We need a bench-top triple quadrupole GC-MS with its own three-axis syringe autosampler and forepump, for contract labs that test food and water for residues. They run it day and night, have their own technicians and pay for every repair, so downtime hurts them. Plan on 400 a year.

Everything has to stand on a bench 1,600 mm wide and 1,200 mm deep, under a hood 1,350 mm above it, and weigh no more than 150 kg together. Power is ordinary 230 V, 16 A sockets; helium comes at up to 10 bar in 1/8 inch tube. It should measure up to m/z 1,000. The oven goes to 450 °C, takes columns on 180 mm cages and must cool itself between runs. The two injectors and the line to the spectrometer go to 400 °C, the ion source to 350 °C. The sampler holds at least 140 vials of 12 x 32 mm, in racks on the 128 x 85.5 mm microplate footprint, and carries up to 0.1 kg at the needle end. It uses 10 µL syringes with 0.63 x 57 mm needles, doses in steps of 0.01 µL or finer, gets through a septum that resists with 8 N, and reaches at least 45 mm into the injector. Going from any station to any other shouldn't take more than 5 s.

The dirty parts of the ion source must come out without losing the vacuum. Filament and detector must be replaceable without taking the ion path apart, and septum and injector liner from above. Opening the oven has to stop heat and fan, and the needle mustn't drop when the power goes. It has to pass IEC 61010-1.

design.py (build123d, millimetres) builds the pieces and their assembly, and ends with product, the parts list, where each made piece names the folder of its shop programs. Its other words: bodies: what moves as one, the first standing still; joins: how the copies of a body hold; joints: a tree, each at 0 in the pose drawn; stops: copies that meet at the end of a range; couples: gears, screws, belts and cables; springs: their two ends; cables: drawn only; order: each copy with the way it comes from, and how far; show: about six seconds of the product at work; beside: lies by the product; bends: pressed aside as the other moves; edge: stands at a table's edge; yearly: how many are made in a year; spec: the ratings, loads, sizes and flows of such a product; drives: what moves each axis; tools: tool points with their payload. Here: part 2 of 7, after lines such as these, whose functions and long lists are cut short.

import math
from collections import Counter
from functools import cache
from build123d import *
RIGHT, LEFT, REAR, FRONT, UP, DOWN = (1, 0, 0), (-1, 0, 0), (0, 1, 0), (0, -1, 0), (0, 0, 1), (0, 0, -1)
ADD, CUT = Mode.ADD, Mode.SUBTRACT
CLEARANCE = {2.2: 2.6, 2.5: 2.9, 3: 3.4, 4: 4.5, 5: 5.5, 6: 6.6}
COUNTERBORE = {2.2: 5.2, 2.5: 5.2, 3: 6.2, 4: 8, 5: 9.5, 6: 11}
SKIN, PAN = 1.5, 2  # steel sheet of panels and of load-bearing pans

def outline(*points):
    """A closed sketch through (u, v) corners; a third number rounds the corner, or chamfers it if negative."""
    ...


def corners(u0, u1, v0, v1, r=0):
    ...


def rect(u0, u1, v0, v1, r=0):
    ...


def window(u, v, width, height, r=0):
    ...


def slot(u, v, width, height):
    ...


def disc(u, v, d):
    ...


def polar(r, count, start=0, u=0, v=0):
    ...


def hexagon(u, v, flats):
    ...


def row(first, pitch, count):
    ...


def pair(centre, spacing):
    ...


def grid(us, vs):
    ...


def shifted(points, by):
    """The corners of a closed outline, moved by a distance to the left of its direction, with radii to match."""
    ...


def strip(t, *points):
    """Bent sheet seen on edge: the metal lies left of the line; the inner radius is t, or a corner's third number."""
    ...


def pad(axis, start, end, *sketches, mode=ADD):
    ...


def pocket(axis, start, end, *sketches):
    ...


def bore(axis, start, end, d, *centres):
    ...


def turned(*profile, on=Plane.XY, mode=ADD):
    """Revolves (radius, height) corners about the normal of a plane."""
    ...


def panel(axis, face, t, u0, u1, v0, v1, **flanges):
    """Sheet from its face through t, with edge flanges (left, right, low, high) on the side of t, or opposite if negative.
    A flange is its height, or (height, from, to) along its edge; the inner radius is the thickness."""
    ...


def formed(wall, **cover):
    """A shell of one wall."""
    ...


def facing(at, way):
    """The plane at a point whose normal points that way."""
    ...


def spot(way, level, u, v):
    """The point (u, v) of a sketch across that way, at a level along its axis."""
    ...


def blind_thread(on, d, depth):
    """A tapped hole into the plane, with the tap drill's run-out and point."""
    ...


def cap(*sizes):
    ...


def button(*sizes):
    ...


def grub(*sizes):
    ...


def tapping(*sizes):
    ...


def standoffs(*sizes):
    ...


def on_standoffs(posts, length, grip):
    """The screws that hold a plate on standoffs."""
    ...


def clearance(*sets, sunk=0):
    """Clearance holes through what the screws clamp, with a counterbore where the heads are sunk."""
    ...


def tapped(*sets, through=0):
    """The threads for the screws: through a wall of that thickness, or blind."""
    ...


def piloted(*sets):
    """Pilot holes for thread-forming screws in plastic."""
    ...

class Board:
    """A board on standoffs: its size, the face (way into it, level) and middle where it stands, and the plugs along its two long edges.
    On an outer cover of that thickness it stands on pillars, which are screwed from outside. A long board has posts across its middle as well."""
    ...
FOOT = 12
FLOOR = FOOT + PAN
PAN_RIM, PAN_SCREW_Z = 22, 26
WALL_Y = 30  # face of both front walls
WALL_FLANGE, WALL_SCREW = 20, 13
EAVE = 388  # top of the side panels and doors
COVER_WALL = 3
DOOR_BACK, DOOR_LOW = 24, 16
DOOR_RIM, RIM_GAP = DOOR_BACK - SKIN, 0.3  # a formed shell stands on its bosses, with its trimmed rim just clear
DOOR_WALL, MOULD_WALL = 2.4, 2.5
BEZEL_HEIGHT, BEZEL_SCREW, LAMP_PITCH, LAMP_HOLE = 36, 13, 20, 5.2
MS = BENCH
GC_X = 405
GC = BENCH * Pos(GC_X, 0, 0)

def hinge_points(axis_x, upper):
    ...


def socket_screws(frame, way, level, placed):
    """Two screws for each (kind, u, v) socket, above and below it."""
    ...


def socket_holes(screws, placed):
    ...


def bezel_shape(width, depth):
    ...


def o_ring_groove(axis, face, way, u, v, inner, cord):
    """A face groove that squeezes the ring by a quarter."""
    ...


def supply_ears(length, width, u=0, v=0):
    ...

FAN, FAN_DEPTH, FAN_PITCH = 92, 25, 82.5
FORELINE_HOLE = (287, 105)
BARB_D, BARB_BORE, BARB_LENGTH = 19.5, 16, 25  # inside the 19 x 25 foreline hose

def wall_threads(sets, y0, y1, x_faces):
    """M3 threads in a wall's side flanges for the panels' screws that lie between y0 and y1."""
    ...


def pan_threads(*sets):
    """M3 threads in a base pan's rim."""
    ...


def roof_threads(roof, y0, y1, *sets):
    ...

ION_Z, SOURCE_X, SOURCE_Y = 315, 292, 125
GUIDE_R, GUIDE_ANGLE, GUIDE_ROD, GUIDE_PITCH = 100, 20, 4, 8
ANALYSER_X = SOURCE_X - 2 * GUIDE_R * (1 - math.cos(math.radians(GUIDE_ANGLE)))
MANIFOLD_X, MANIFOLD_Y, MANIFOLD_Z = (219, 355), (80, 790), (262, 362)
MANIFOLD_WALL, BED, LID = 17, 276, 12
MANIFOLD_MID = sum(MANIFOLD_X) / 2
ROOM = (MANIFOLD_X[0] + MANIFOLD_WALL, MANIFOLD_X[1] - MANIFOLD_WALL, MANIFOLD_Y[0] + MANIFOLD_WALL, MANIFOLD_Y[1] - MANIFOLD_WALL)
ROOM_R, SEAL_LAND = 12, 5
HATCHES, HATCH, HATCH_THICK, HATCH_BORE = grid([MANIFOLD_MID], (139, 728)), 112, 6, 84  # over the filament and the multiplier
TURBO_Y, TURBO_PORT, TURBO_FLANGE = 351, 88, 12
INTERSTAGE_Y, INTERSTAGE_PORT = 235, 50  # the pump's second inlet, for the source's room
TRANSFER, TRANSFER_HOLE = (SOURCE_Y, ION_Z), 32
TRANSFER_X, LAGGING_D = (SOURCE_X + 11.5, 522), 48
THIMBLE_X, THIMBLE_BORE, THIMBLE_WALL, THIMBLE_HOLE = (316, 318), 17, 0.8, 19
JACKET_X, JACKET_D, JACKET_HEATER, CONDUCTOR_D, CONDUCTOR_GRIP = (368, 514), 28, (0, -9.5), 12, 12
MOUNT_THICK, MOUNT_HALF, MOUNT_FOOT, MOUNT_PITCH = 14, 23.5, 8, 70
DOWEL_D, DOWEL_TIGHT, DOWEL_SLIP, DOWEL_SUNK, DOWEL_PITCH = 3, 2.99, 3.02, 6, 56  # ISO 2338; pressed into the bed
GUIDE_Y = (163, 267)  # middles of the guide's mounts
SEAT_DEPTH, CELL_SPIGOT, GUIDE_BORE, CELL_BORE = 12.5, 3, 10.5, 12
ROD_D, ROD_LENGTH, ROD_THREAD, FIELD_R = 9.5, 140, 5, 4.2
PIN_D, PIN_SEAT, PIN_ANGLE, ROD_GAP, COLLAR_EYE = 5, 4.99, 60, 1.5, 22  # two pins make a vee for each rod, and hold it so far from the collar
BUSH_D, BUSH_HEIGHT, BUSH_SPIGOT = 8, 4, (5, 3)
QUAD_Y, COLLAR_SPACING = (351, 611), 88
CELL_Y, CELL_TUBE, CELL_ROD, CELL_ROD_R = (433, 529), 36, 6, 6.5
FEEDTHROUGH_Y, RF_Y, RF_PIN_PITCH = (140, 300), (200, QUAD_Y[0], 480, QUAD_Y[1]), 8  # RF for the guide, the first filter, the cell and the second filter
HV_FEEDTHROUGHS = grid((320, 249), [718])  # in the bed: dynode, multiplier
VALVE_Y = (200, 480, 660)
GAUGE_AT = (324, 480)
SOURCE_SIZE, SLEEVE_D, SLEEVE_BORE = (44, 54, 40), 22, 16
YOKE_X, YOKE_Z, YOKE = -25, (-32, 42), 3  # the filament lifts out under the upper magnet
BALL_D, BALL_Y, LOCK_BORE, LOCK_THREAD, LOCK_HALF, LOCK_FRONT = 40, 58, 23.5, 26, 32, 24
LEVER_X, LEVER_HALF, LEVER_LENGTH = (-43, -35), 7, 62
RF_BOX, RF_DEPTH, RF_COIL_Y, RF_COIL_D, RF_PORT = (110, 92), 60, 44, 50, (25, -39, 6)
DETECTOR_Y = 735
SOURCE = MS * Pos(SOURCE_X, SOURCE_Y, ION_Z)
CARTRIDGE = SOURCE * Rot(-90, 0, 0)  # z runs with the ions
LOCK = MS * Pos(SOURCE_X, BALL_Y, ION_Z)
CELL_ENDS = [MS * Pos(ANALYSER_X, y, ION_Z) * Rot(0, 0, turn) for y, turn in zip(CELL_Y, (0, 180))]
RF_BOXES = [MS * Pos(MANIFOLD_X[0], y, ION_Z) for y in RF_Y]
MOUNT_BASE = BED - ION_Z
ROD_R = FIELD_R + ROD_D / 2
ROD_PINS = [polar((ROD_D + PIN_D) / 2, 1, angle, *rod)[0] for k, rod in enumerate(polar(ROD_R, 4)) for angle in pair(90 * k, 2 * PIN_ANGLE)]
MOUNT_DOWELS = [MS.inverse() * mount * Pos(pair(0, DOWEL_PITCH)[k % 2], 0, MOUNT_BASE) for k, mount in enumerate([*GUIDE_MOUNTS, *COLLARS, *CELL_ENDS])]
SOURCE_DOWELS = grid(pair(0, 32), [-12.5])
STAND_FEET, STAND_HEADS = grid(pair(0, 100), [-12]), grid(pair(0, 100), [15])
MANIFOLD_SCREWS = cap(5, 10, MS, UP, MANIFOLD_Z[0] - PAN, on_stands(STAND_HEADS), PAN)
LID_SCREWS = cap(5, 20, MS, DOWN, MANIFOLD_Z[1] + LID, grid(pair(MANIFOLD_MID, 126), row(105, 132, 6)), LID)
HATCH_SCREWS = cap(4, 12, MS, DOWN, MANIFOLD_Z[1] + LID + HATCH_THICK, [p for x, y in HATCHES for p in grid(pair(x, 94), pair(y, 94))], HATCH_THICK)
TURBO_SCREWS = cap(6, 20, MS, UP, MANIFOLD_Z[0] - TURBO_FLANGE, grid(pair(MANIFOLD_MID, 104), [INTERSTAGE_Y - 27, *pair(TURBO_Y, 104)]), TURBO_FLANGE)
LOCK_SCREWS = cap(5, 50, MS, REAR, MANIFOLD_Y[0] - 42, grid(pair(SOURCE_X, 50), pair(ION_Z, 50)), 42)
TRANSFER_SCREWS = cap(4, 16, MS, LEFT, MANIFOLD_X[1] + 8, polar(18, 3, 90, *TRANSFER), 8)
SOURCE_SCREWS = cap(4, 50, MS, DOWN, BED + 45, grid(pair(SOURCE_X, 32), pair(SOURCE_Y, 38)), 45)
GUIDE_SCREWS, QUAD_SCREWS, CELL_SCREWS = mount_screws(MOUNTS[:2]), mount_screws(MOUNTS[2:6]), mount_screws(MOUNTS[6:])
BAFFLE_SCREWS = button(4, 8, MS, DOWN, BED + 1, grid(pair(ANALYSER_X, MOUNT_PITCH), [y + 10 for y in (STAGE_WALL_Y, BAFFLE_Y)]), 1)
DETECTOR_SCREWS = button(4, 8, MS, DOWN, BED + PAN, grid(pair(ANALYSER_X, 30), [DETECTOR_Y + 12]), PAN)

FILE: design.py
CELL_LENS_SCREWS = button(3, 6, CELL_ENDS, REAR, -MOUNT_THICK / 2 - 1, grid(pair(0, 26), [0]), 1)
YOKE_SCREWS = cap(3, 8, SOURCE, RIGHT, YOKE_X, grid([0], pair(0, 24)), YOKE)
FILAMENT_SCREW = cap(3, 10, SOURCE, DOWN, SOURCE_SIZE[2] / 2 + 6, [(15, 0)], 6)
VOLUME_KEY = grub(3, 4, CARTRIDGE, RIGHT, 0.1 - SLEEVE_D / 2, [(0, 7)])  # keeps the ion volume's ports in line with the sleeve's
GLAND_SCREWS = cap(4, 8, LOCK, RIGHT, -LOCK_HALF - 2, [(LEVER_HALF + 3.5, -16), (-16, LEVER_HALF + 3.5)], 2)  # their heads stop the lever
LEVER_SCREW = grub(4, 5, LOCK, DOWN, 8, [(sum(LEVER_X) / 2, 0)])
JACKET_SCREW = grub(4, 8, MS, DOWN, ION_Z + 11, [(395, SOURCE_Y)])
RF_BOX_SCREWS = button(4, 8, RF_BOXES, RIGHT, -SKIN, grid([-12], pair(0, 60)), SKIN)
RF_COIL_SCREWS = cap(4, 12, RF_BOXES, RIGHT, -SKIN - 4, [(RF_COIL_Y, 0)], SKIN + 4)
RF_POSTS = standoffs(3, RF_DEPTH, RF_BOXES, RIGHT, -SKIN, grid((-22, 72), pair(0, 76)))
RF_LID_SCREWS = on_standoffs(RF_POSTS, 6, SKIN)
RF_BOARD = Board(100, 64, RF_BOXES, RIGHT, -RF_DEPTH - 2 * SKIN, 25, 0, ([], ["supply", "coil"]))
ELECTROMETER = Board(70, 50, MS, RIGHT, MANIFOLD_X[0], DETECTOR_Y, ION_Z, (["signal"], ["supply"]), lift=60)
MULTIPLIER_SCREWS = button(3, 6, MS, FRONT, DETECTOR_Y + PAN, grid(pair(ANALYSER_X, 20), [ION_Z - 20]), PAN)
DYNODE_POST_AT = (ANALYSER_X, ION_Z + 18)
DYNODE_SCREW = button(3, 6, MS, FRONT, DETECTOR_Y + PAN, [DYNODE_POST_AT], PAN)


def make_manifold():
    (x0, x1), (y0, y1), (z0, z1) = MANIFOLD_X, MANIFOLD_Y, MANIFOLD_Z
    seal = corners(*ROOM, ROOM_R)
    with BuildPart() as part:
        pad("z", z0, z1, rect(x0, x1, y0, y1))
        pocket("z", z1, BED, outline(*seal))
        pocket("z", z1, z1 - 2.3, outline(*shifted(seal, -SEAL_LAND - 2.7)) - outline(*shifted(seal, 1.5 - SEAL_LAND)))
        bore("z", z0, BED, TURBO_PORT, (MANIFOLD_MID, TURBO_Y))
        bore("z", z0, BED, INTERSTAGE_PORT, (MANIFOLD_MID, INTERSTAGE_Y))
        bore("z", z0, BED, 16, GAUGE_AT, *HV_FEEDTHROUGHS)  # M16 x 1.5
        bore("z", BED, BED - DOWEL_SUNK - 1.5, DOWEL_TIGHT, *[tuple(place.position)[:2] for place in MOUNT_DOWELS], *[(SOURCE_X + u, SOURCE_Y + v) for u, v in SOURCE_DOWELS])
        bore("y", y0, ROOM[2], LOCK_BORE, (SOURCE_X, ION_Z))
        bore("x", x0, ROOM[0], 16, *grid((*FEEDTHROUGH_Y, *RF_Y, DETECTOR_Y), [ION_Z]))  # M16 x 1.5
        bore("x", x1, ROOM[1], 10, *grid(VALVE_Y, [ION_Z]))  # M10 x 1
        bore("x", x1, ROOM[1], THIMBLE_HOLE, TRANSFER)
        o_ring_groove("x", x1, -1, *TRANSFER, 22, 2)
        tapped(LID_SCREWS, MANIFOLD_SCREWS, TURBO_SCREWS, LOCK_SCREWS, TRANSFER_SCREWS, ELECTROMETER.posts)
        tapped(SOURCE_SCREWS, GUIDE_SCREWS, QUAD_SCREWS, CELL_SCREWS, BAFFLE_SCREWS, DETECTOR_SCREWS)
        for y, (u, v) in [(y, p) for y in RF_Y for p in RF_BOX_SCREWS.points + RF_COIL_SCREWS.points]:
            blind_thread(facing((x0, y + u, ION_Z + v), RIGHT), 4, 8)
        bore("x", x0, x0 + 5, 3.4, *[(y + u, ION_Z + v) for y in RF_Y for u, v in RF_POSTS.points])  # room for the standoffs' studs
    return part.part


def make_manifold_lid():
    z0, z1 = MANIFOLD_Z[1], MANIFOLD_Z[1] + LID
    with BuildPart() as part:
        pad("z", z0, z1, rect(*MANIFOLD_X, *MANIFOLD_Y))
        bore("z", z0, z1, HATCH_BORE, *HATCHES)
        for middle in HATCHES:
            o_ring_groove("z", z1, -1, *middle, 96, 3)
        clearance(LID_SCREWS)
        tapped(HATCH_SCREWS)
    return part.part


def make_hatch():
    """Drawn over the source."""
    with BuildPart() as part:
        pad("z", HATCH_SCREWS.level, HATCH_SCREWS.depth(HATCH_THICK), window(*HATCHES[0], HATCH, HATCH, 6))
        bore("z", HATCH_SCREWS.level, HATCH_SCREWS.depth(HATCH_THICK), CLEARANCE[4], *HATCH_SCREWS.points[:4])
    return part.part


def make_dowel(length, d=DOWEL_D):
    with BuildPart() as part:
        turned((0, 0), (d / 2, 0, -0.3), (d / 2, length, -0.3), (0, length))
    return part.part


def make_lid_seal():
    path = Pos(0, 0, MANIFOLD_Z[1] - 1.15) * outline(*shifted(corners(*ROOM, ROOM_R), -SEAL_LAND)).outer_wire()
    with BuildPart() as part:
        sweep(Plane(path @ 0, z_dir=path % 0).from_local_coords(disc(0, 0, 3)), path)
    return part.part


def make_manifold_stand():
    with BuildPart() as part:
        panel("y", 0, PAN, *pair(0, 130), FLOOR, MANIFOLD_Z[0], high=26)
        pocket("y", 0, PAN, rect(-70, 70, FLOOR, FLOOR + 10))
        pad("x", *pair(0, 130), strip(PAN, (-22, FLOOR), (PAN, FLOOR), (PAN, FLOOR + 11)))
        pocket("y", 0, PAN, window(0, 115, 80, 110, 15))
        bore("z", FLOOR, FLOOR + PAN, CLEARANCE[4], *STAND_FEET)
        bore("z", MANIFOLD_Z[0] - PAN, MANIFOLD_Z[0], CLEARANCE[5], *STAND_HEADS)
    return part.part


TURBO_STAGES = row(-22, -16, 4)


def make_turbo_housing():
    """A split-flow pump: the analyser's room opens on the first stage, the source's room on a later one."""
    side = INTERSTAGE_Y - TURBO_Y
    with BuildPart() as part:
        turned((0, -182), (48, -182, 4), (48, -135), (56, -130), (56, 0), (0, 0))
        pad("z", 0, -TURBO_FLANGE, rect(-65, 65, side - 40, 65, 12))
        pad("z", -TURBO_FLANGE, -68, rect(-32, 32, side - 32, -30, 12))
        pad("x", -40, -84, window(0, -150, 76, 60, 4))  # drive electronics
        turned((0, 0), (12, 0), (12, 72), (20, 73), (20, 77), (0, 77), on=facing((0, 0, FORELINE_HOLE[1] - MANIFOLD_Z[0]), REAR))  # NW25
        stator = [p for z in TURBO_STAGES for p in ((50, z - 6), (24, z - 6), (24, z - 9), (50, z - 9))]
        turned((0, 0), (44, 0), (50, -14), *stator, (50, -126), (7.03, -126), (7.03, -172), (0, -172), mode=CUT)
        bore("y", 30, 77, 18, (0, FORELINE_HOLE[1] - MANIFOLD_Z[0]))
        bore("z", -120, -160, 14, (0, 36))
        bore("z", 0, -64, INTERSTAGE_PORT, (0, side))
        pocket("y", side, -44, window(0, -48, 44, 28, 8))
        o_ring_groove("z", 0, -1, 0, 0, 96, 3)
        o_ring_groove("z", 0, -1, 0, side, 56, 3)
        bore("z", 0, -TURBO_FLANGE, CLEARANCE[6], *[(x - MANIFOLD_MID, y - TURBO_Y) for x, y in TURBO_SCREWS.points])
    return part.part


def make_turbo_rotor():
    with BuildPart() as part:
        turned((0, -171.95), (7, -171.95), (7, -100), (42, -100), (42, -122), (48, -122), (48, -88), (22, -88), (22, -16, 4), (0, -16))
        with Locations([Rot(0, 0, angle) * Pos(35, 0, z) * Rot(35, 0, 0) for z in TURBO_STAGES for angle in row(0, 30, 12)]):
            Box(27, 10, 1.2)
    return part.part


def make_feedthrough(pins):
    with BuildPart() as part:
        turned((0, -MANIFOLD_WALL), (8, -MANIFOLD_WALL), (8, 20, -1), (0, 20))
        pad("z", 0, 7, hexagon(0, 0, 22))
        pad("z", -MANIFOLD_WALL, -MANIFOLD_WALL - 8, *(disc(u, v, 1) for u, v in pins))
    return part.part


def make_hv_feedthrough():
    """One pin in an alumina tube, with a screened SHV-10 socket outside."""
    inside = MANIFOLD_Z[0] - BED
    with BuildPart() as part:
        turned((0, inside - 18), (0.8, inside - 18), (0.8, inside - 13), (4, inside - 13), (4, inside), (8, inside), (8, 45, -1), (0, 45))
        pad("z", 0, 7, hexagon(0, 0, 22))
    return part.part


def make_solenoid_valve(vial=False):
    with BuildPart() as part:
        turned((0, -10), (5, -10), (5, 0), (11, 0), (11, 36, 2), (0, 36))
        pad("z", 0, 10, window(0, 0, 22, 22, 2))
        bore("z", -10, 5, 2)
        if vial:
            turned((0, 0), (4, 0), (4, 16), (7.5, 20), (7.5, 52, 2), (0, 52), on=facing((0, 0, 9), FRONT))
    return part.part


def make_ion_gauge():
    with BuildPart() as part:
        turned((0, -12), (8, -12), (8, 0), (12, 0), (12, 20), (25, 20), (25, 90, 3), (0, 90))
        bore("z", -12, 30, 10)
    return part.part


def barb(shoulder):
    """The corners of a hose barb, from its shoulder over its tip and back down its bore. Its ridges are left off"""
    tip = shoulder + BARB_LENGTH
    return [(BARB_D / 2, shoulder), (BARB_D / 2, tip, -1), (BARB_BORE / 2, tip), (BARB_BORE / 2, 0)]


def make_foreline_gauge():
    """A Pirani gauge on an NW25 tee with its clamp, which grips the turbo pump's outlet."""
    with BuildPart() as part:
        turned((20, -4), (26, -4), (26, 5), (12, 6), (12, 50), *barb(50), (20, 0))
        turned((0, 10), (6, 10), (6, 26), (15, 26), (15, 70, 2), (0, 70), on=facing((0, 0, 26), FRONT))
    return part.part


def mount_outline():
    """Collars, cell ends and guide mounts share one outline about the ion axis."""
    half, foot = MOUNT_PITCH / 2 + 5, MOUNT_BASE + MOUNT_FOOT
    side = [(half, MOUNT_BASE), (half, foot), (MOUNT_HALF, foot, 2.1), (MOUNT_HALF, MOUNT_HALF, -3)]
    return outline(*side, *[(-p[0], *p[1:]) for p in reversed(side)])


def dowel_slot():
    return slot(DOWEL_PITCH / 2, 0, DOWEL_SLIP, DOWEL_SLIP + 2)


def mount_body():
    pad("y", *pair(0, MOUNT_THICK), mount_outline())
    bore("z", MOUNT_BASE, MOUNT_BASE + MOUNT_FOOT, CLEARANCE[4], *grid(pair(0, MOUNT_PITCH), [0]))
    pocket("z", MOUNT_BASE, MOUNT_BASE + MOUNT_FOOT + 0.5, disc(-DOWEL_PITCH / 2, 0, DOWEL_SLIP), dowel_slot())


def collar_eye():
    return disc(0, 0, COLLAR_EYE) + [disc(u, v, ROD_D + 2 * ROD_GAP) for u, v in polar(ROD_R, 4)]


def make_rod_collar(seat=PIN_SEAT):
    """Of the rods' own steel. The eight seats of the pins are jig ground in one holding, and the pins slip in with the collar at 200 C.
    Each rod's screw pulls it into the vee of its two pins."""
    faces = pair(0, MOUNT_THICK)
    with BuildPart() as part:
        mount_body()
        pocket("y", *faces, collar_eye())
        bore("y", *faces, seat, *ROD_PINS)
        for axis in "xz":
            bore(axis, *pair(0, 2 * MOUNT_HALF), BUSH_SPIGOT[0] + 0.02)
        bore("z", MOUNT_BASE, -MOUNT_HALF, BUSH_D + 2)
    return part.part


def make_rod_pin():
    with BuildPart() as part:
        turned((0, -MOUNT_THICK / 2), (PIN_D / 2, -MOUNT_THICK / 2, -0.3), (PIN_D / 2, MOUNT_THICK / 2, -0.3), (0, MOUNT_THICK / 2))
    return part.part


def make_rod_bush():
    """Insulates the head of a rod's screw."""
    d, length = BUSH_SPIGOT
    with BuildPart() as part:
        turned((1.6, -length), (d / 2, -length), (d / 2, 0), (BUSH_D / 2, 0), (BUSH_D / 2, BUSH_HEIGHT), (1.6, BUSH_HEIGHT))
    return part.part


def make_quadrupole_rod():
    with BuildPart() as part:
        turned((0, -ROD_LENGTH / 2), (ROD_D / 2, -ROD_LENGTH / 2, -0.5), (ROD_D / 2, ROD_LENGTH / 2, -0.5), (0, ROD_LENGTH / 2))
        for z in pair(0, COLLAR_SPACING):
            blind_thread(facing((ROD_D / 2, 0, z), LEFT), 3, ROD_THREAD)
    return part.part


def make_cell_end():
    face = MOUNT_THICK / 2
    with BuildPart() as part:
        mount_body()
        bore("y", face, face - CELL_SPIGOT, CELL_TUBE + 0.05)
        bore("y", face - CELL_SPIGOT, face - SEAT_DEPTH, CELL_ROD + 0.1, *polar(CELL_ROD_R, 4, 45))
        bore("y", -face, face, CELL_BORE)
        tapped(CELL_LENS_SCREWS)
    return part.part


CELL_LENGTH = CELL_Y[1] - CELL_Y[0] - MOUNT_THICK + 2 * CELL_SPIGOT
CELL_ROD_LENGTH = CELL_LENGTH + 2 * (SEAT_DEPTH - CELL_SPIGOT)


def make_cell_tube():
    with BuildPart() as part:
        turned((CELL_TUBE / 2 - 2, 0), (CELL_TUBE / 2, 0, -0.5), (CELL_TUBE / 2, CELL_LENGTH, -0.5), (CELL_TUBE / 2 - 2, CELL_LENGTH))
        bore("x", 0, CELL_TUBE, 1.7, (0, CELL_LENGTH / 2))  # argon inlet
        bore("x", 0, -CELL_TUBE, 1.7, *grid([0], pair(CELL_LENGTH / 2, 4)))  # for the rods' leads
    return part.part


def make_cell_rod():
    with BuildPart() as part:
        turned((0, 0), (CELL_ROD / 2, 0, -0.5), (CELL_ROD / 2, CELL_ROD_LENGTH, -0.5), (0, CELL_ROD_LENGTH))
    return part.part


def make_cell_lens():
    with BuildPart() as part:
        pad("y", -MOUNT_THICK / 2 - 1, -MOUNT_THICK / 2, disc(0, 0, 35) - disc(0, 0, 2.8))
        clearance(CELL_LENS_SCREWS)
    return part.part


def make_guide_mount():
    face = MOUNT_THICK / 2
    with BuildPart() as part:
        mount_body()
        bore("y", face, face - SEAT_DEPTH, GUIDE_ROD + 0.2, *grid(pair(0, GUIDE_PITCH), pair(0, GUIDE_PITCH)))
        bore("y", -face, face, GUIDE_BORE)
    return part.part


GUIDE_START = GUIDE_Y[0] + MOUNT_THICK / 2 - SEAT_DEPTH
GUIDE_STRAIGHT = (GUIDE_Y[1] - GUIDE_Y[0] - MOUNT_THICK) / 2 + SEAT_DEPTH - GUIDE_R * math.sin(math.radians(GUIDE_ANGLE))


def make_guide_rod():
    """One of four S-shaped electrodes, which steer the ions aside while neutrals fly on."""
    with BuildPart() as part:
        with BuildLine() as path:
            lead = Line((0, 0), (0, GUIDE_STRAIGHT))
            first = JernArc(lead @ 1, lead % 1, GUIDE_R, GUIDE_ANGLE)
            second = JernArc(first @ 1, first % 1, GUIDE_R, -GUIDE_ANGLE)
            Line(second @ 1, second @ 1 + Vector(0, GUIDE_STRAIGHT - 0.5))  # room to grow between the ceramic mounts
        with BuildSketch(Plane.XZ):
            Circle(GUIDE_ROD / 2)
        sweep(path=path.wire())
    return part.part


def aperture_plate(gap, top):
    panel("y", 0, 1, ROOM[0] + gap - ANALYSER_X, ROOM[1] - gap - ANALYSER_X, MOUNT_BASE, top, low=17)
    bore("y", 0, 1, 4.5)
    bore("z", MOUNT_BASE, MOUNT_BASE + 1, CLEARANCE[4], *grid(pair(0, MOUNT_PITCH), [10]))


def make_stage_wall():
    """Parts the source's room from the analyser's; each has its own inlet of the pump."""
    gap = 0.3
    with BuildPart() as part:
        aperture_plate(gap, MANIFOLD_Z[1] - ION_Z - gap)
    return part.part


def make_baffle():
    """An earthed plate that screens the detector from the rods; the detector is pumped through its slots."""
    with BuildPart() as part:
        aperture_plate(1, 40)
        pocket("y", 0, 1, slot(40, 20, 16, 30), slot(-32, 28, 10, 16))
    return part.part


def make_detector_bracket():
    with BuildPart() as part:
        panel("y", DETECTOR_Y, PAN, *pair(ANALYSER_X, 46), BED, ION_Z + 28, low=20)
        clearance(DETECTOR_SCREWS, MULTIPLIER_SCREWS, DYNODE_SCREW)
    return part.part


def make_multiplier():
    with BuildPart() as part:
        pad("y", DETECTOR_Y, DETECTOR_Y - 30, window(ANALYSER_X, ION_Z - 20, 30, 26, 2))
        bore("z", ION_Z - 7, ION_Z - 14, 12, (ANALYSER_X, DETECTOR_Y - 22))
        bore("y", DETECTOR_Y, DETECTOR_Y - 6, 3, *MULTIPLIER_SCREWS.points)
    return part.part


def make_dynode_post():
    with BuildPart() as part:
        pad("z", 0, 16, disc(0, 0, 8))
        bore("z", 0, 6, 3)
        pad("z", 16, 20, disc(0, 0, 3))
    return part.part


def make_dynode():
    """The conversion dynode, off the axis opposite the multiplier's mouth."""
    with BuildPart() as part:
        turned((0, 0), (10, 0, 2), (10, 14, 2), (0, 14))
        blind_thread(Plane.XY, 3, 5)
    return part.part


HEATER_D, HEATER_LENGTH = 4.8, 30
HEATER_Z, KEEPER = -15.5, 5.4  # a screw's head so far from each heater keeps it in
# On its steatite spacers the block loses about 50 W at 350 C; two heaters give 120 W, and a probe of its own reads the block.
SOURCE_HEATERS, SOURCE_PROBE_AT, PROBE_THREAD = grid(pair(0, 2 * KEEPER), [HEATER_Z]), (-15, 8), 6
PLUNGER_Y, CONTACT_Y, CONTACT_D, CONTACT_TAIL = -17, (-13, 16, 20, 24), 3, 4  # detent; sprung contacts of the repeller and the three lenses
ELECTRODE_D, CONTACT_SLOT_R = 15.5, 7.8  # the electrodes lie 0.2 under the insulators, so that the contacts ride over the stack
KEY_Y, KEY_LENGTH, KEY_TIP = 23, 10, 10  # a pin in the block; the slot in the cartridge's nose runs up to it
SOURCE_KEEPER = button(4, 6, SOURCE, LEFT, SOURCE_SIZE[0] / 2, [(0, HEATER_Z)])


def make_source_block():
    width, length, height = SOURCE_SIZE
    with BuildPart() as part:
        pad("y", *pair(0, length), window(0, 0, width, height))
        bore("y", *pair(0, length), SLEEVE_D + 0.1)
        bore("z", 0, height / 2, 6.5)  # electrons
        bore("x", 0, width / 2, 6.5)  # sample
        bore("x", width / 2, width / 2 - HEATER_LENGTH, HEATER_D, *SOURCE_HEATERS)
        blind_thread(facing((*SOURCE_PROBE_AT, height / 2), DOWN), 4, PROBE_THREAD + 1.1)
        bore("z", 0, height / 2, 4, (0, PLUNGER_Y))
        bore("z", *pair(0, height), CLEARANCE[4], *grid(pair(0, 32), pair(0, 38)))
        bore("z", SOURCE_SCREWS.level - ION_Z, height / 2, COUNTERBORE[4], *grid(pair(0, 32), pair(0, 38)))
        bore("z", 0, -height / 2, CONTACT_D + 0.1, *grid([0], CONTACT_Y))
        bore("z", 0, height / 2, DOWEL_TIGHT, (0, KEY_Y))
        bore("z", -height / 2, 8.5 - height / 2, DOWEL_SLIP, *SOURCE_DOWELS)
        tapped(YOKE_SCREWS, FILAMENT_SCREW, SOURCE_KEEPER)
    return part.part


def make_source_spacer():
    with BuildPart() as part:
        pad("z", 0, -MOUNT_BASE - SOURCE_SIZE[2] / 2, disc(0, 0, 8) - disc(0, 0, 4.3))
    return part.part


def make_cartridge_heater():
    with BuildPart() as part:
        turned((0, 0), (2.38, 0), (2.38, HEATER_LENGTH, -0.4), (0, HEATER_LENGTH))  # 3/16 inch; it slips into a reamed hole
    return part.part


def make_source_probe():
    with BuildPart() as part:
        turned((0, -PROBE_THREAD), (2, -PROBE_THREAD, -0.4), (2, 8, -0.4), (0, 8))
        pad("z", 0, 4, hexagon(0, 0, 7))
    return part.part


def make_source_contact():
    """A sprung, ball-nosed pin in an alumina sleeve; without the cartridge it stands 0.3 further in. Drawn in one piece"""
    low, r, tip = -SOURCE_SIZE[2] / 2, CONTACT_D / 2, -ELECTRODE_D / 2
    mouth = -SLEEVE_D / 2 - 0.5
    with BuildPart() as part:
        turned((0, low - CONTACT_TAIL), (0.5, low - CONTACT_TAIL), (0.5, low - 1), (r + 0.4, low - 1), (r + 0.4, low), (r, low), (r, mouth), (1, mouth), (1, tip, 0.95), (0, tip))
    return part.part


def make_ball_plunger():
    with BuildPart() as part:
        turned((0, 0), (0.8, 0), (2, 1.2), (2, 9), (0, 9))
        pocket("z", 9, 7, hexagon(0, 0, 2))
    return part.part


def make_magnet_yoke():
    with BuildPart() as part:
        panel("x", YOKE_X, YOKE, -10, 10, *YOKE_Z, low=35, high=35)
        clearance(YOKE_SCREWS)
    return part.part


def make_source_magnet():
    with BuildPart() as part:
        pad("z", 0, 5, disc(0, 0, 15))
    return part.part


def make_filament():
    top = SOURCE_SIZE[2] / 2
    with BuildPart() as part:
        pad("z", top, top + 6, rect(-6, 20, -6, 6, 1))
        pad("z", top, top - 7, disc(0, 0, 6))
        pad("y", 6, 16, *(disc(x, top + 3, 1) for x in row(-3, 3, 3)))
        clearance(FILAMENT_SCREW)
    return part.part


SLEEVE_Z, SLEEVE_NOSE, RING_Z, INSULATOR = (-25, 30), 3, (-24, -17), 2
INSULATOR_Z, LENS_Z, VOLUME_Z, REPELLER_Z = (25, 21, 17, 13, -11, -17), (23, 19, 15), (-9, 13), (-15, -11)


def key_slot():
    return slot(0, KEY_Y + 10, DOWEL_D + 0.1, DOWEL_D + 20.1)


def contact_slot():
    return rect(-CONTACT_D / 2, CONTACT_D / 2, CONTACT_Y[0] - 2, SLEEVE_Z[1] + 10, CONTACT_D / 2)


def make_cartridge_sleeve():
    """The cone of its nose lifts the contacts, which then run in a slot that is open to the nose."""
    (z0, z1), r = SLEEVE_Z, SLEEVE_BORE / 2
    with BuildPart() as part:
        turned((9, z0), (SLEEVE_D / 2, z0, -0.5), (SLEEVE_D / 2, z1, -4), (6, z1), (6, z1 - SLEEVE_NOSE), (r, z1 - SLEEVE_NOSE), (r, -13), (8.5, -13), (8.5, -15), (9, -15))  # M18 x 1
        bore("x", 0, SLEEVE_D, 6.5)
        bore("y", 0, -SLEEVE_D, 6.5)
        bore("y", 0, -SLEEVE_D, 2.8, (0, PLUNGER_Y))  # the ball clicks in here, with the ports in line
        pocket("y", CONTACT_SLOT_R, SLEEVE_D, contact_slot())
        bore("x", 0, -SLEEVE_D, VOLUME_KEY.d, *VOLUME_KEY.points)
        pocket("y", 0.2 - KEY_TIP, -SLEEVE_D, key_slot())
    return part.part


def make_locking_ring():
    with BuildPart() as part:
        turned((4.5, RING_Z[0]), (9, RING_Z[0], -0.7), (9, RING_Z[1], -0.7), (4.5, RING_Z[1]))  # M18 x 1
        bore("z", RING_Z[1], RING_Z[1] - 3, 12)  # the exchange tool's claws pull on this step
        bore("z", RING_Z[0], RING_Z[0] + 3, 1.5, *polar(6.3, 2))  # for the exchange tool's pins
    return part.part


def make_cartridge_insulator():
    with BuildPart() as part:
        pad("z", 0, INSULATOR, disc(0, 0, SLEEVE_BORE - 0.1) - disc(0, 0, 8))
    return part.part


def make_source_lens():
    with BuildPart() as part:
        turned((1.75, -0.8), (3.95, -0.8), (3.95, 0), (ELECTRODE_D / 2, 0), (ELECTRODE_D / 2, 2), (3.95, 2), (3.95, 2.8), (1.75, 2.8))
    return part.part


def make_ion_volume():
    (z0, z1), r = VOLUME_Z, SLEEVE_BORE / 2 - 0.03
    with BuildPart() as part:
        turned((5.1, z0), (r, z0, -0.4), (r, z1, -0.4), (1.75, z1), (1.75, z1 - 3), (5.1, z1 - 3))
        bore("x", 0, SLEEVE_D, 3.2)
        bore("y", 0, -SLEEVE_D, 1.8)
        turned((0, -2), (1.6, -2), (1.6, 0), (0, 0.96), on=facing(spot(RIGHT, VOLUME_KEY.depth(VOLUME_KEY.length), *VOLUME_KEY.points[0]), RIGHT), mode=CUT)
    return part.part


def make_repeller():
    z0, z1 = REPELLER_Z
    with BuildPart() as part:
        turned((0, z0 - 1.5), (3.95, z0 - 1.5, -0.3), (3.95, z0), (ELECTRODE_D / 2, z0), (ELECTRODE_D / 2, z1), (3.95, z1), (3.95, z1 + 6, -0.5), (0, z1 + 6))
    return part.part


LOCK_REAR, EVACUATION_Y = MANIFOLD_Y[0] - BALL_Y, -24.5
SEAT_BACK, SEAT_REBATE = LOCK_REAR - 0.2, LOCK_REAR - 1.5
STEM_D, STEM_START, STEM_TANG, TANG_LENGTH = 10, 15.1, 4, 5.1

def make_lock_body():
    front = LOCK_FRONT - BALL_Y
    with BuildPart() as part:
        pad("y", front, LOCK_REAR, window(0, 0, 2 * LOCK_HALF, 2 * LOCK_HALF))
        bore("y", -LOCK_REAR, LOCK_REAR, BALL_D + 1)
        bore("y", front, -LOCK_REAR, LOCK_THREAD)  # M26 x 1.5: the exchange tool's nose has room for the cartridge
        bore("x", -LOCK_HALF, 0, STEM_D + 0.1)
        o_ring_groove("y", LOCK_REAR, -1, 0, 0, 46, 2)
        o_ring_groove("y", front, 1, 0, 0, 30, 2)
        bore("y", front, LOCK_REAR, CLEARANCE[5], *grid(pair(0, 50), pair(0, 50)))
        bore("y", front, LOCK_SCREWS.level - BALL_Y, COUNTERBORE[5], *grid(pair(0, 50), pair(0, 50)))
        tapped(GLAND_SCREWS)
        blind_thread(facing((0, EVACUATION_Y, -LOCK_HALF), UP), 5, 6.3)
        bore("z", -LOCK_HALF, 0, 1.8, (0, EVACUATION_Y))  # the room before the ball is pumped out here
    return part.part


def make_lock_ball():
    """Its bore is z; the stem's tang lies in the slot on -x."""
    with BuildPart() as part:
        Sphere(BALL_D / 2)
        bore("z", -BALL_D, BALL_D, LOCK_BORE)
        pocket("x", -BALL_D / 2, -15, window(0, 0, BALL_D, STEM_TANG + 0.1))
    return part.part


def make_lock_seat():
    """Its 45 degree cone touches the ball at the origin; an O-ring in its rebate presses it on and seals its back."""
    reach, r = BALL_D / math.sqrt(2), BALL_D / 2 + 0.45
    with BuildPart() as part:
        turned((12.5, SEAT_BACK), (12.5, reach - 12.5), (reach - 12.5, 12.5), (r, 12.5, -0.5), (r, SEAT_REBATE), (17.7, SEAT_REBATE), (17.7, SEAT_BACK))
    return part.part


def tang_flats():
    return Sketch([window(x, 0, 4, 12) for x in pair(0, STEM_TANG + 4)])


def lever_flat():
    return rect(3, 5, -5, 5)


def make_lock_stem():
    """Along z from the ball's centre; a flat takes the lever's set screw."""
    r, end = STEM_D / 2, -LEVER_X[0]
    with BuildPart() as part:
        turned((0, STEM_START), (r, STEM_START, -0.5), (r, 25), (r - 1.15, 25), (r - 1.15, 27), (r, 27), (r, LOCK_HALF - 0.05), (4, LOCK_HALF - 0.05), (4, end, -0.5), (0, end))
        pocket("z", STEM_START, STEM_START + TANG_LENGTH, tang_flats())
        pocket("z", -LEVER_X[1], end, lever_flat())
    return part.part


def make_stem_gland():
    with BuildPart() as part:
        pad("x", -LOCK_HALF - 2, -LOCK_HALF, window(-3, -3, 42, 42, 6) - disc(0, 0, 8.3))
        clearance(GLAND_SCREWS)
    return part.part


def make_lock_lever():
    with BuildPart() as part:
        pad("x", *LEVER_X, outline((-LEVER_HALF, -LEVER_LENGTH, 6), (LEVER_HALF, -LEVER_LENGTH, 6), (LEVER_HALF, 10, 4), (-LEVER_HALF, 10, 4)))
        bore("x", *LEVER_X, 8.03)
        bore("z", 0, 10, 4, *LEVER_SCREW.points)
    return part.part


def make_lock_cap():
    """The tool that takes its place to change the cartridge is an accessory, and left out"""
    r = LOCK_THREAD / 2
    with BuildPart() as part:
        turned((0, -10), (r, -10, -1.2), (r, -3), (r - 1.2, -3), (r - 1.2, 0), (20, 0, -0.5), (20, 14, -1.5), (0, 14))  # M26 x 1.5, knurled rim
    return part.part


def make_transfer_tube():
    with BuildPart() as part:
        pad("z", *TRANSFER_X, disc(0, 0, 6) - disc(0, 0, 3))
    return part.part


def make_transfer_flange():
    """Its thin thimble reaches in to the source and meets the tube only there, so that the cold manifold draws little heat."""
    x, r = MANIFOLD_X[1], THIMBLE_BORE / 2
    with BuildPart() as part:
        turned((3.05, THIMBLE_X[0]), (r + THIMBLE_WALL, THIMBLE_X[0], -0.4), (r + THIMBLE_WALL, x), (23, x, -0.5), (23, x + 8, -0.5), (r, x + 8), (r, THIMBLE_X[1]), (3.05, THIMBLE_X[1]))
        bore("z", x, x + 8, CLEARANCE[4], *polar(18, 3, 90))
    return part.part


def make_transfer_sleeve():
    """Pressed into the jacket; it carries the heat to the end of the thimble."""
    r, end = CONDUCTOR_D / 2 + 0.025, JACKET_X[0] + CONDUCTOR_GRIP
    with BuildPart() as part:
        turned((3.05, THIMBLE_X[1]), (r, THIMBLE_X[1], -0.5), (r, end, -0.5), (3.05, end))
    return part.part


TRANSFER_LINE = MS * facing((0, *TRANSFER), RIGHT).location
JACKET_KEEPER = button(4, 6, TRANSFER_LINE, UP, JACKET_X[0], polar(KEEPER, 1, 5, *JACKET_HEATER))


def make_transfer_jacket():
    """Spreads the heat of one cartridge along the tube."""
    (x0, x1), r = JACKET_X, JACKET_D / 2
    with BuildPart() as part:
        turned((3.05, x0), (r, x0, -0.5), (r, x1, -0.5), (3.05, x1))
        bore("z", x0, x0 + CONDUCTOR_GRIP, CONDUCTOR_D)
        bore("z", x0, x0 + HEATER_LENGTH, HEATER_D, JACKET_HEATER)
        tapped(JACKET_KEEPER)
        bore("y", 0, r, 4, (0, JACKET_SCREW.points[0][0]))
    return part.part


def make_transfer_lagging():
    """Covers the jacket up to the oven's casing, and grips it."""
    with BuildPart() as part:
        pad("z", JACKET_X[0], GC_X + CASING_X[0] - 2, disc(0, 0, LAGGING_D) - disc(0, 0, JACKET_D - 1))
    return part.part


def make_column_union():
    with BuildPart() as part:
        pad("z", 0, 10, hexagon(0, 0, 11))
        turned((0, 10), (4, 10), (4, 20), (0, 20))
        bore("z", 0, 8, 6)
        bore("z", 0, 20, 1)
    return part.part


def make_rf_box():
    u0, u1 = pair(25, RF_BOX[0])
    wall = RF_DEPTH + SKIN
    with BuildPart() as part:
        panel("x", 0, -SKIN, u0, u1, *pair(0, RF_BOX[1]), left=wall, right=wall, low=wall, high=wall)
        bore("x", 0, -SKIN, 30)
        tapped(RF_POSTS, through=SKIN)
        clearance(RF_BOX_SCREWS, RF_COIL_SCREWS)
    return part.part


def make_rf_lid():
    x = -RF_DEPTH - SKIN
    with BuildPart() as part:
        pad("x", x, x - SKIN, window(25, 0, *RF_BOX, 2) - disc(*RF_PORT))
        clearance(RF_LID_SCREWS)
        tapped(RF_BOARD.posts, through=SKIN)
    return part.part


# Two halves in series give 0.39 mH inside their box (0.48 in the open), which rings at 1 MHz with the 65 pF of rods and leads; the board tunes from 0.8 to 1.26 MHz.
# m/z 1100 takes 1.4 kV on each pair of rods.
COIL_WIRE, COIL_TURNS, COIL_PITCH, COIL_STARTS = 0.3, 56, 0.34, (9.5, 31.5)
COIL_BED, FORMER_LENGTH, FORMER_BORE = (9, 51), 56, 30


def make_coil_former():
    r, room = RF_COIL_D / 2, FORMER_BORE / 2
    with BuildPart() as part:
        turned((2.25, 0), (r + 2, 0, -0.5), (r + 2, COIL_BED[0]), (r, COIL_BED[0]), (r, COIL_BED[1]), (r + 2, COIL_BED[1]), (r + 2, FORMER_LENGTH, -0.5), (room, FORMER_LENGTH), (room, 4), (2.25, 4))
    return part.part


def make_rf_coil():
    """One half of the tank, of enamelled wire; its close turns are drawn as a ring"""
    with BuildPart() as part:
        pad("z", -COIL_WIRE / 2, COIL_TURNS * COIL_PITCH + COIL_WIRE / 2, disc(0, 0, RF_COIL_D + 2 * COIL_WIRE) - disc(0, 0, RF_COIL_D))
    return part.part


# ================================================================ chromatograph: cabinet

GC_W, GC_REAR, GC_TOP = 440, 592, 443
DECK = GC_TOP - COVER_WALL - PAN
DECK_INSET = 14
GC_FEET = grid(pair(GC_W / 2, 390), [75, 550])
GC_COVER = dict(axis="z", rim=EAVE + 1, crown=GC_TOP, points=corners(0, GC_W, 18, 606, 14), edge=10)
GC_DOOR_X, GC_DOOR_FRONT, TRIM_X = (98, 408), -12, (408.5, 432)
GC_DOOR_MID = sum(GC_DOOR_X) / 2
GC_DOOR = dict(axis="y", rim=DOOR_RIM - RIM_GAP, crown=GC_DOOR_FRONT, points=corners(*GC_DOOR_X, DOOR_LOW, EAVE, 10), edge=6, bow=(GC_DOOR_MID, 1200))
GC_HINGE_X, DOOR_BUTTON, GC_DOOR_PORT = 435.5, (55, 230), (427, 375)
LATCH_X, LATCH_BACK, LATCH_Z, LATCH_HEIGHT, LATCH_TRAVEL = (56, 93), 52, 190, 30, 5  # behind the front wall
KEEPER_X, KEEPER_END, BOLT_Y, BOLT_HEIGHT, BOLT_TIP = 94.5, 48, (35, 42), 10, 98.5
OVERTRAVEL = 1  # the door can be pushed in so far past the bolt; its braid then presses it back onto the bolt
RELEASE_AT, RELEASE_SHANK, RELEASE_THREAD = (83, LATCH_Z), 4, 5  # the knob that draws the bolt by hand
GC_FAN_AT = (68, 270)
GC_BEZEL_W, GC_BEZEL_Z, GC_BEZEL_BACK, GC_LAMPS = 180, 353, -2.5, row(-50, LAMP_PITCH, 6)
GC_BEZEL_DEPTH = GC_BEZEL_BACK - GC_DOOR_FRONT + 0.5
GC_LAMP_PORT = (GC_DOOR_MID + 45, GC_BEZEL_Z + 8)
BAY, BAY_VENT, GRILLE = (60, 372, 66, 219), (70, 352, 240, 310), (50, 372, 224, 326)
GRILLE_THICK, TRIM_WALL = 6, 4.5
DRAWER_X, DRAWER_Y, DRAWER_Z = (130, 410), 455, (250, 390)  # drawer
GC_VENTS = [(x, 368) for x in row(35, 24, 2)]  # split and purge gas of each injector, for a tube to the room's exhaust
GC_FITTINGS = [*((x, 340) for x in row(35, 24, 4)), *GC_VENTS]
GC_SOCKETS = [("mains", 380, 325), ("network", 345, 325)]
GC_SUPPLY, GC_SUPPLY_AT, RELAY_AT = (159, 97, 30), (232, 515), (368, 505)
CONTACTOR, CONTACTOR_AT, CONTACTOR_PITCH = (51, 34, 36), (357, 570), 60

GC_FRONT_SCREWS = button(3, 6, GC, REAR, WALL_Y, grid(row(120, 110, 3), [PAN_SCREW_Z]), SKIN)
GC_REAR_SCREWS = button(3, 6, GC, FRONT, GC_REAR, grid((60, 247, 415), [PAN_SCREW_Z]), SKIN)
GC_SIDE_POINTS = [*grid([WALL_Y + WALL_SCREW, GC_REAR - WALL_SCREW], (100, 320)), (310, PAN_SCREW_Z)]
GC_LEFT_SCREWS = button(3, 6, GC, RIGHT, 0, GC_SIDE_POINTS, SKIN)
GC_RIGHT_SCREWS = button(3, 6, GC, LEFT, GC_W, GC_SIDE_POINTS, SKIN)
GC_COVER_SCREWS = button(3, 10, GC, DOWN, GC_TOP, grid(pair(GC_W / 2, 240), [WALL_Y + WALL_SCREW, GC_REAR - WALL_SCREW]), COVER_WALL + PAN)
GRILLE_SCREWS = button(3, 12, GC, DOWN, GC_TOP + GRILLE_THICK, grid((GRILLE[0] + 10, GRILLE[1] - 10), [275]), GRILLE_THICK + COVER_WALL)
GC_HINGE_WALL = button(4, 6, GC, FRONT, WALL_Y + SKIN, hinge_points(GC_HINGE_X, 0), SKIN)
GC_HINGE_DOOR = button(4, 6, GC, REAR, DOOR_RIM, hinge_points(GC_HINGE_X, 1), SKIN)
GC_CATCH_SCREWS = button(3, 6, GC, FRONT, WALL_Y + 6, grid([LATCH_X[0] - 4], pair(LATCH_Z, 16)), 6 - SKIN)
GC_FAN_SCREWS = cap(3, 30, GC, REAR, GC_REAR - SKIN - FAN_DEPTH, [(GC_FAN_AT[0] + s * FAN_PITCH / 2, GC_FAN_AT[1] + s * FAN_PITCH / 2) for s in (-1, 1)], FAN_DEPTH)
DOOR_BUTTON_SCREWS = button(3, 6, GC, FRONT, WALL_Y + SKIN, grid(DOOR_BUTTON[:1], pair(DOOR_BUTTON[1], 26)), SKIN)
GC_BOSS_SCREWS = button(4, 10, GC, FRONT, DOOR_BACK, grid([GC_DOOR_MID], (45, 180, 315)), SKIN)
TRIM_SCREWS = tapping(9.5, GC, FRONT, DOOR_BACK, grid([420], (120, 290)), SKIN)
DRAWER_SCREWS = button(3, 6, GC, FRONT, GC_REAR + SKIN, grid(row(160, 110, 3), [DRAWER_Z[1] - 9]), SKIN)
GC_SOCKET_SCREWS = socket_screws(GC, FRONT, GC_REAR + SKIN, GC_SOCKETS)
GC_SUPPLY_SCREWS = button(3, 6, GC, DOWN, DRAWER_Z[0] + SKIN + 2, supply_ears(*GC_SUPPLY[:2], *GC_SUPPLY_AT), 2)
RELAY_SCREWS = button(3, 8, GC, DOWN, DRAWER_Z[0] + SKIN + 4, grid(RELAY_AT[:1], pair(RELAY_AT[1], 48)), 4)
GC_EARTH_SCREW = button(4, 8, GC, UP, DRAWER_Z[0], [(395, 545)], SKIN)
BASE_EARTH_SCREW = button(4, 8, GC, UP, FOOT, [(40, 450)], PAN)
WALL_EARTH_SCREW = button(4, 8, GC, REAR, WALL_Y, [(112, 381)], SKIN)  # behind the door; the paint is masked under its lug
CONTACTOR_SCREWS = button(3, 6, GC, DOWN, DRAWER_Z[0] + SKIN + 2, grid(pair(CONTACTOR_AT[0], CONTACTOR_PITCH), CONTACTOR_AT[1:]), 2)
OVEN_BOARD = Board(170, 72, GC, REAR, GC_REAR, 230, 328, (["supply", "fan", "shutter", "relay", "network"], ["door switch", "probes", "module 1", "module 2", "door"]),
                   lift=10, cover=SKIN, middle=pair(0, 38))


def make_gc_base():
    with BuildPart() as part:
        panel("z", FOOT, PAN, SKIN, GC_W - SKIN, WALL_Y + SKIN, GC_REAR - SKIN, left=PAN_RIM, right=PAN_RIM, low=PAN_RIM, high=PAN_RIM)
        bore("z", FOOT, FLOOR, 5, *GC_FEET)
        tapped(*CASING_SCREWS, DUCT_SCREWS, through=PAN)
        clearance(BASE_EARTH_SCREW)
        pan_threads(GC_FRONT_SCREWS, GC_REAR_SCREWS, GC_LEFT_SCREWS, GC_RIGHT_SCREWS)
    return part.part


def gc_wall(face, t):
    """A wall with flanges for the side panels and the deck, narrower where it stands inside the top cover."""
    side, near = (WALL_FLANGE, 36, EAVE - 2), (face - WALL_FLANGE, face + WALL_FLANGE)
    panel("y", face, t, SKIN, GC_W - SKIN, FOOT, DECK, left=side, right=side, high=(WALL_FLANGE, 30, GC_W - 30))
    pocket("y", face, face + t, rect(0, DECK_INSET, EAVE, GC_TOP), rect(GC_W - DECK_INSET, GC_W, EAVE, GC_TOP))
    wall_threads((GC_LEFT_SCREWS, GC_RIGHT_SCREWS), *near, (SKIN, GC_W - SKIN))
    roof_threads(DECK, *near, GC_COVER_SCREWS)


def release_slot():
    return slot(RELEASE_AT[0] - LATCH_TRAVEL / 2, RELEASE_AT[1], RELEASE_SHANK + LATCH_TRAVEL + 1, RELEASE_SHANK + 1)


def make_gc_front_wall():
    with BuildPart() as part:
        gc_wall(WALL_Y, SKIN)
        pocket("y", WALL_Y, WALL_Y + SKIN, rect(*OVEN_X, *OVEN_Z, 1))
        pocket("y", WALL_Y, WALL_Y + SKIN, *(slot(x, 412, 5, 24) for x in row(OVEN_MID - 80, 10, 17)))  # air for the modules' bay
        bore("y", WALL_Y, WALL_Y + SKIN, 12, GC_DOOR_PORT)
        bore("y", WALL_Y, WALL_Y + SKIN, 7, DOOR_BUTTON)  # for its leads
        pocket("y", WALL_Y, WALL_Y + SKIN, window(KEEPER_X + 0.5, LATCH_Z, 4.5, 20, 1), release_slot())
        clearance(GC_FRONT_SCREWS, GC_HINGE_WALL, DOOR_BUTTON_SCREWS, WALL_EARTH_SCREW)
        tapped(LINER_FRONT_SCREWS, GC_CATCH_SCREWS, through=SKIN)
    return part.part


def make_gc_rear_wall():
    face = (GC_REAR, GC_REAR - SKIN)
    with BuildPart() as part:
        gc_wall(GC_REAR, -SKIN)
        pocket("y", *face, rect(DRAWER_X[0] - 2, DRAWER_X[1] + 2, DRAWER_Z[0] - 4, DRAWER_Z[1] - 20))
        pocket("y", *face, *(slot(x, 92, 8, 90) for middle in (*OUTLET_X, OVEN_MID) for x in row(middle - 26, 13, 5)))
        pocket("y", *face, *(slot(x, 195, 6, 50) for x in row(50, 20, 18)))
        pocket("y", *face, *(slot(x, GC_FAN_AT[1], 8, 60) for x in row(GC_FAN_AT[0] - 33, 11, 7)))
        bore("y", *face, 8.4, *GC_FITTINGS)
        clearance(GC_REAR_SCREWS)
        tapped(DRAWER_SCREWS, GC_FAN_SCREWS, through=SKIN)
    return part.part


def make_gc_side_panel(screws, transfer=False):
    with BuildPart() as part:
        pad("x", screws.level, screws.depth(SKIN), rect(WALL_Y, GC_REAR, FOOT, EAVE, 2))
        if transfer:
            bore("x", 0, SKIN, LAGGING_D + 2, TRANSFER)
        clearance(screws)
    return part.part


def make_deck():
    """Steel under the top cover, which carries the sampler."""
    side = (25, 55, GC_REAR - 25)
    with BuildPart() as part:
        panel("z", DECK + PAN, -PAN, DECK_INSET, GC_W - DECK_INSET, WALL_Y + 3, GC_REAR - 3, left=side, right=side)
        pocket("z", DECK, DECK + PAN, rect(*BAY, 4), rect(*BAY_VENT, 6))
        clearance(GC_COVER_SCREWS)
        tapped(GRILLE_SCREWS, SAMPLER_FOOT_SCREWS, through=PAN)
    return part.part


def make_gc_top_cover():
    with BuildPart() as part:
        formed(COVER_WALL, **GC_COVER)
        pocket("z", GC_TOP, GC_TOP - COVER_WALL, rect(*BAY, 4), rect(*BAY_VENT, 6))
        clearance(GC_COVER_SCREWS, GRILLE_SCREWS)
        bore("z", GC_TOP, GC_TOP - COVER_WALL, 8.5, *SAMPLER_FOOT_SCREWS.points)  # the sampler stands on steel spacers, not on the plastic
    return part.part


def make_deck_grille():
    with BuildPart() as part:
        pad("z", GC_TOP, GC_TOP + GRILLE_THICK, rect(*GRILLE, 6))
        pocket("z", GC_TOP, GC_TOP + GRILLE_THICK, *(slot(x, y, 80, 6.5) for x, y in grid(row(118, 93, 3), row(249, 13, 5))))
        clearance(GRILLE_SCREWS)
    return part.part


def gc_bezel_opening():
    return window(GC_DOOR_MID, GC_BEZEL_Z, GC_BEZEL_W + 0.5, BEZEL_HEIGHT + 0.5, BEZEL_HEIGHT / 2 - 1)


def door_vents():
    """Room air rises through the door from its sill to its top and cools the pan."""
    return Sketch([slot(x, 12, 7, 15) for x in row(GC_DOOR_MID - 132, 11, 25)])


def make_gc_door_shell():
    with BuildPart() as part:
        formed(DOOR_WALL, **GC_DOOR)
        pocket("y", GC_DOOR_FRONT, 0, gc_bezel_opening())
        for edge in (DOOR_LOW, EAVE):
            pocket("z", *pair(edge, 10), door_vents())
    return part.part


def make_oven_bezel():
    """Bonded behind the door's shell by a flange that follows its curve; room air rises between it and the hot pan."""
    shape, radius = {**bezel_shape(GC_BEZEL_W, GC_BEZEL_DEPTH), "edge": 2.8}, GC_DOOR["bow"][1]
    axis, face = Plane((0, -100, GC_BEZEL_BACK - GC_DOOR_FRONT - radius), RIGHT, REAR), radius - DOOR_WALL - 0.05
    with BuildPart() as part:
        pad("z", 0, GC_BEZEL_DEPTH, outline(*shifted(shape["points"], -8)))
        add(Solid.make_cylinder(face, 200, axis), mode=Mode.INTERSECT)
        add(Solid.make_cylinder(face - MOULD_WALL, 200, axis), mode=CUT)
        formed(MOULD_WALL, **shape)
        bore("z", GC_BEZEL_DEPTH - MOULD_WALL, GC_BEZEL_DEPTH, LAMP_HOLE, *grid(GC_LAMPS, [0]))
    return part.part


def make_gc_door_pan():
    with BuildPart() as part:
        pad("y", DOOR_RIM, DOOR_BACK, outline((GC_DOOR_X[0], DOOR_LOW, 10), (TRIM_X[1], DOOR_LOW), (TRIM_X[1], EAVE), (GC_DOOR_X[0], EAVE, 10)))
        pad("z", *pair(LATCH_Z, 16), strip(SKIN, (KEEPER_X, KEEPER_END), (KEEPER_X, DOOR_RIM), (GC_DOOR_X[0] + 1, DOOR_RIM)))  # the latch's keeper
        pocket("x", KEEPER_X, KEEPER_X + SKIN, rect(BOLT_Y[0] - OVERTRAVEL - 1, BOLT_Y[1], *pair(LATCH_Z, BOLT_HEIGHT + 1)))
        bore("y", DOOR_RIM, DOOR_BACK, 12, GC_LAMP_PORT)
        clearance(GC_HINGE_DOOR, GC_BOSS_SCREWS, TRIM_SCREWS)
        tapped(PLUG_POSTS, through=SKIN)
    return part.part


def trim_section(inset=0):
    return outline(*shifted([(TRIM_X[0], -2, 5), (TRIM_X[1], -2, 14), (TRIM_X[1], DOOR_RIM, 5), (TRIM_X[0], DOOR_RIM, 5)], inset))


def make_door_trim():
    with BuildPart() as part:
        pad("z", DOOR_LOW, EAVE - 2, trim_section() - trim_section(TRIM_WALL))
        piloted(TRIM_SCREWS)
    return part.part


def make_trim_plug():
    with BuildPart() as part:
        pad("z", EAVE - 2, EAVE, trim_section())
        pad("z", EAVE - 10, EAVE - 2, trim_section(TRIM_WALL + 0.15))
    return part.part


def make_door_button():
    """Stops heater and fan, and has the latch let go."""
    with BuildPart() as part:
        pad("y", WALL_Y, WALL_Y - 7, window(*DOOR_BUTTON, 14, 38, 4))
        pad("y", WALL_Y - 7, WALL_Y - 13, window(*DOOR_BUTTON, 10, 16, 3))
        bore("y", WALL_Y, WALL_Y - 6, 3, *DOOR_BUTTON_SCREWS.points)
    return part.part


BOLT_SHOULDER = (75, 78)


def make_oven_catch():
    """A slam latch: a spring throws its bolt, a solenoid or the knob draws it, and a switch closes only behind the keeper. Spring, solenoid and switch are not drawn"""
    face, (x0, x1), y = WALL_Y + SKIN, LATCH_X, pair(sum(BOLT_Y) / 2, BOLT_Y[1] - BOLT_Y[0] + 0.06)
    with BuildPart() as part:
        pad("z", *pair(LATCH_Z, LATCH_HEIGHT), rect(x0, x1, face, LATCH_BACK), rect(x0 - 8, x0, face, GC_CATCH_SCREWS.level), rect(x1, KEEPER_X + 3.5, KEEPER_END + OVERTRAVEL, LATCH_BACK))
        pocket("y", *y, rect(BOLT_SHOULDER[1], x1, *pair(LATCH_Z, BOLT_HEIGHT + 0.06)), rect(BOLT_SHOULDER[0] - LATCH_TRAVEL, BOLT_SHOULDER[1], *pair(LATCH_Z, BOLT_HEIGHT + 4.4)))
        pocket("y", face, BOLT_Y[0], release_slot())
        clearance(GC_CATCH_SCREWS)
    return part.part


def make_latch_bolt():
    with BuildPart() as part:
        pad("z", *pair(LATCH_Z, BOLT_HEIGHT), outline((BOLT_SHOULDER[1], BOLT_Y[0]), (BOLT_TIP - LATCH_TRAVEL, BOLT_Y[0]), (BOLT_TIP, BOLT_Y[1] - 0.5), (BOLT_TIP, BOLT_Y[1]), (BOLT_SHOULDER[1], BOLT_Y[1])))
        pad("z", *pair(LATCH_Z, BOLT_HEIGHT + 4), rect(*BOLT_SHOULDER, *BOLT_Y))
        bore("y", *BOLT_Y, 3, RELEASE_AT)
    return part.part


def make_release_knob():
    """Screwed into the bolt."""
    r, neck = RELEASE_SHANK / 2, BOLT_Y[0] - WALL_Y + 1
    with BuildPart() as part:
        turned((0, -RELEASE_THREAD), (1.5, -RELEASE_THREAD, -0.3), (1.5, 0), (r, 0), (r, neck), (4, neck, -0.4), (4, neck + 7, -0.8), (0, neck + 7))
    return part.part


def latch_room():
    return rect(0, LATCH_BACK + 2, *pair(LATCH_Z, LATCH_HEIGHT + 4), 2)


def make_drawer():
    with BuildPart() as part:
        panel("z", DRAWER_Z[0], SKIN, *DRAWER_X, DRAWER_Y, GC_REAR + SKIN, left=36, right=36, high=DRAWER_Z[1] - DRAWER_Z[0])
        socket_holes(GC_SOCKET_SCREWS, GC_SOCKETS)
        clearance(DRAWER_SCREWS, GC_EARTH_SCREW, *OVEN_BOARD.outside)
        tapped(GC_SUPPLY_SCREWS, RELAY_SCREWS, CONTACTOR_SCREWS, through=SKIN)
    return part.part


def make_heater_relay():
    with BuildPart() as part:
        pad("z", 0, 4, window(0, 0, 45, 58, 2))
        pad("z", 4, 24, window(0, 0, 45, 58, 2) - window(0, 26, 12, 14) - window(0, -26, 12, 14))
        pad("z", 24, 27, *(disc(u, v, 8) for u, v in grid(pair(0, 28), pair(0, 44))))
        bore("z", 0, 4, 4.3, *grid([0], pair(0, 48)))
    return part.part


def make_contactor():
    """Parts both poles of heater and fan from the mains unless the door is latched."""
    width, depth, height = CONTACTOR
    with BuildPart() as part:
        pad("z", 0, height, window(0, 0, width, depth, 2))
        pad("z", 0, 2, window(0, 0, CONTACTOR_PITCH + 9, 12, 3))
        pad("z", height, height + 3, *(disc(u, v, 7) for u, v in grid(pair(0, 34), row(-9, 9, 3))))
        bore("z", 0, 2, CLEARANCE[3], *grid(pair(0, CONTACTOR_PITCH), [0]))
    return part.part


# ================================================================ chromatograph: oven

OVEN_SIZE, OVEN_MID, OVEN_AXIS_Z = 270, 247, 210
OVEN_X, OVEN_Z = pair(OVEN_MID, OVEN_SIZE), pair(OVEN_AXIS_Z, OVEN_SIZE)
LINER, LINER_FLANGE, LINER_Y = 0.8, 13, (WALL_Y + SKIN, 289)
LINER_SCREW, LINER_PITCH = 8.5, 180
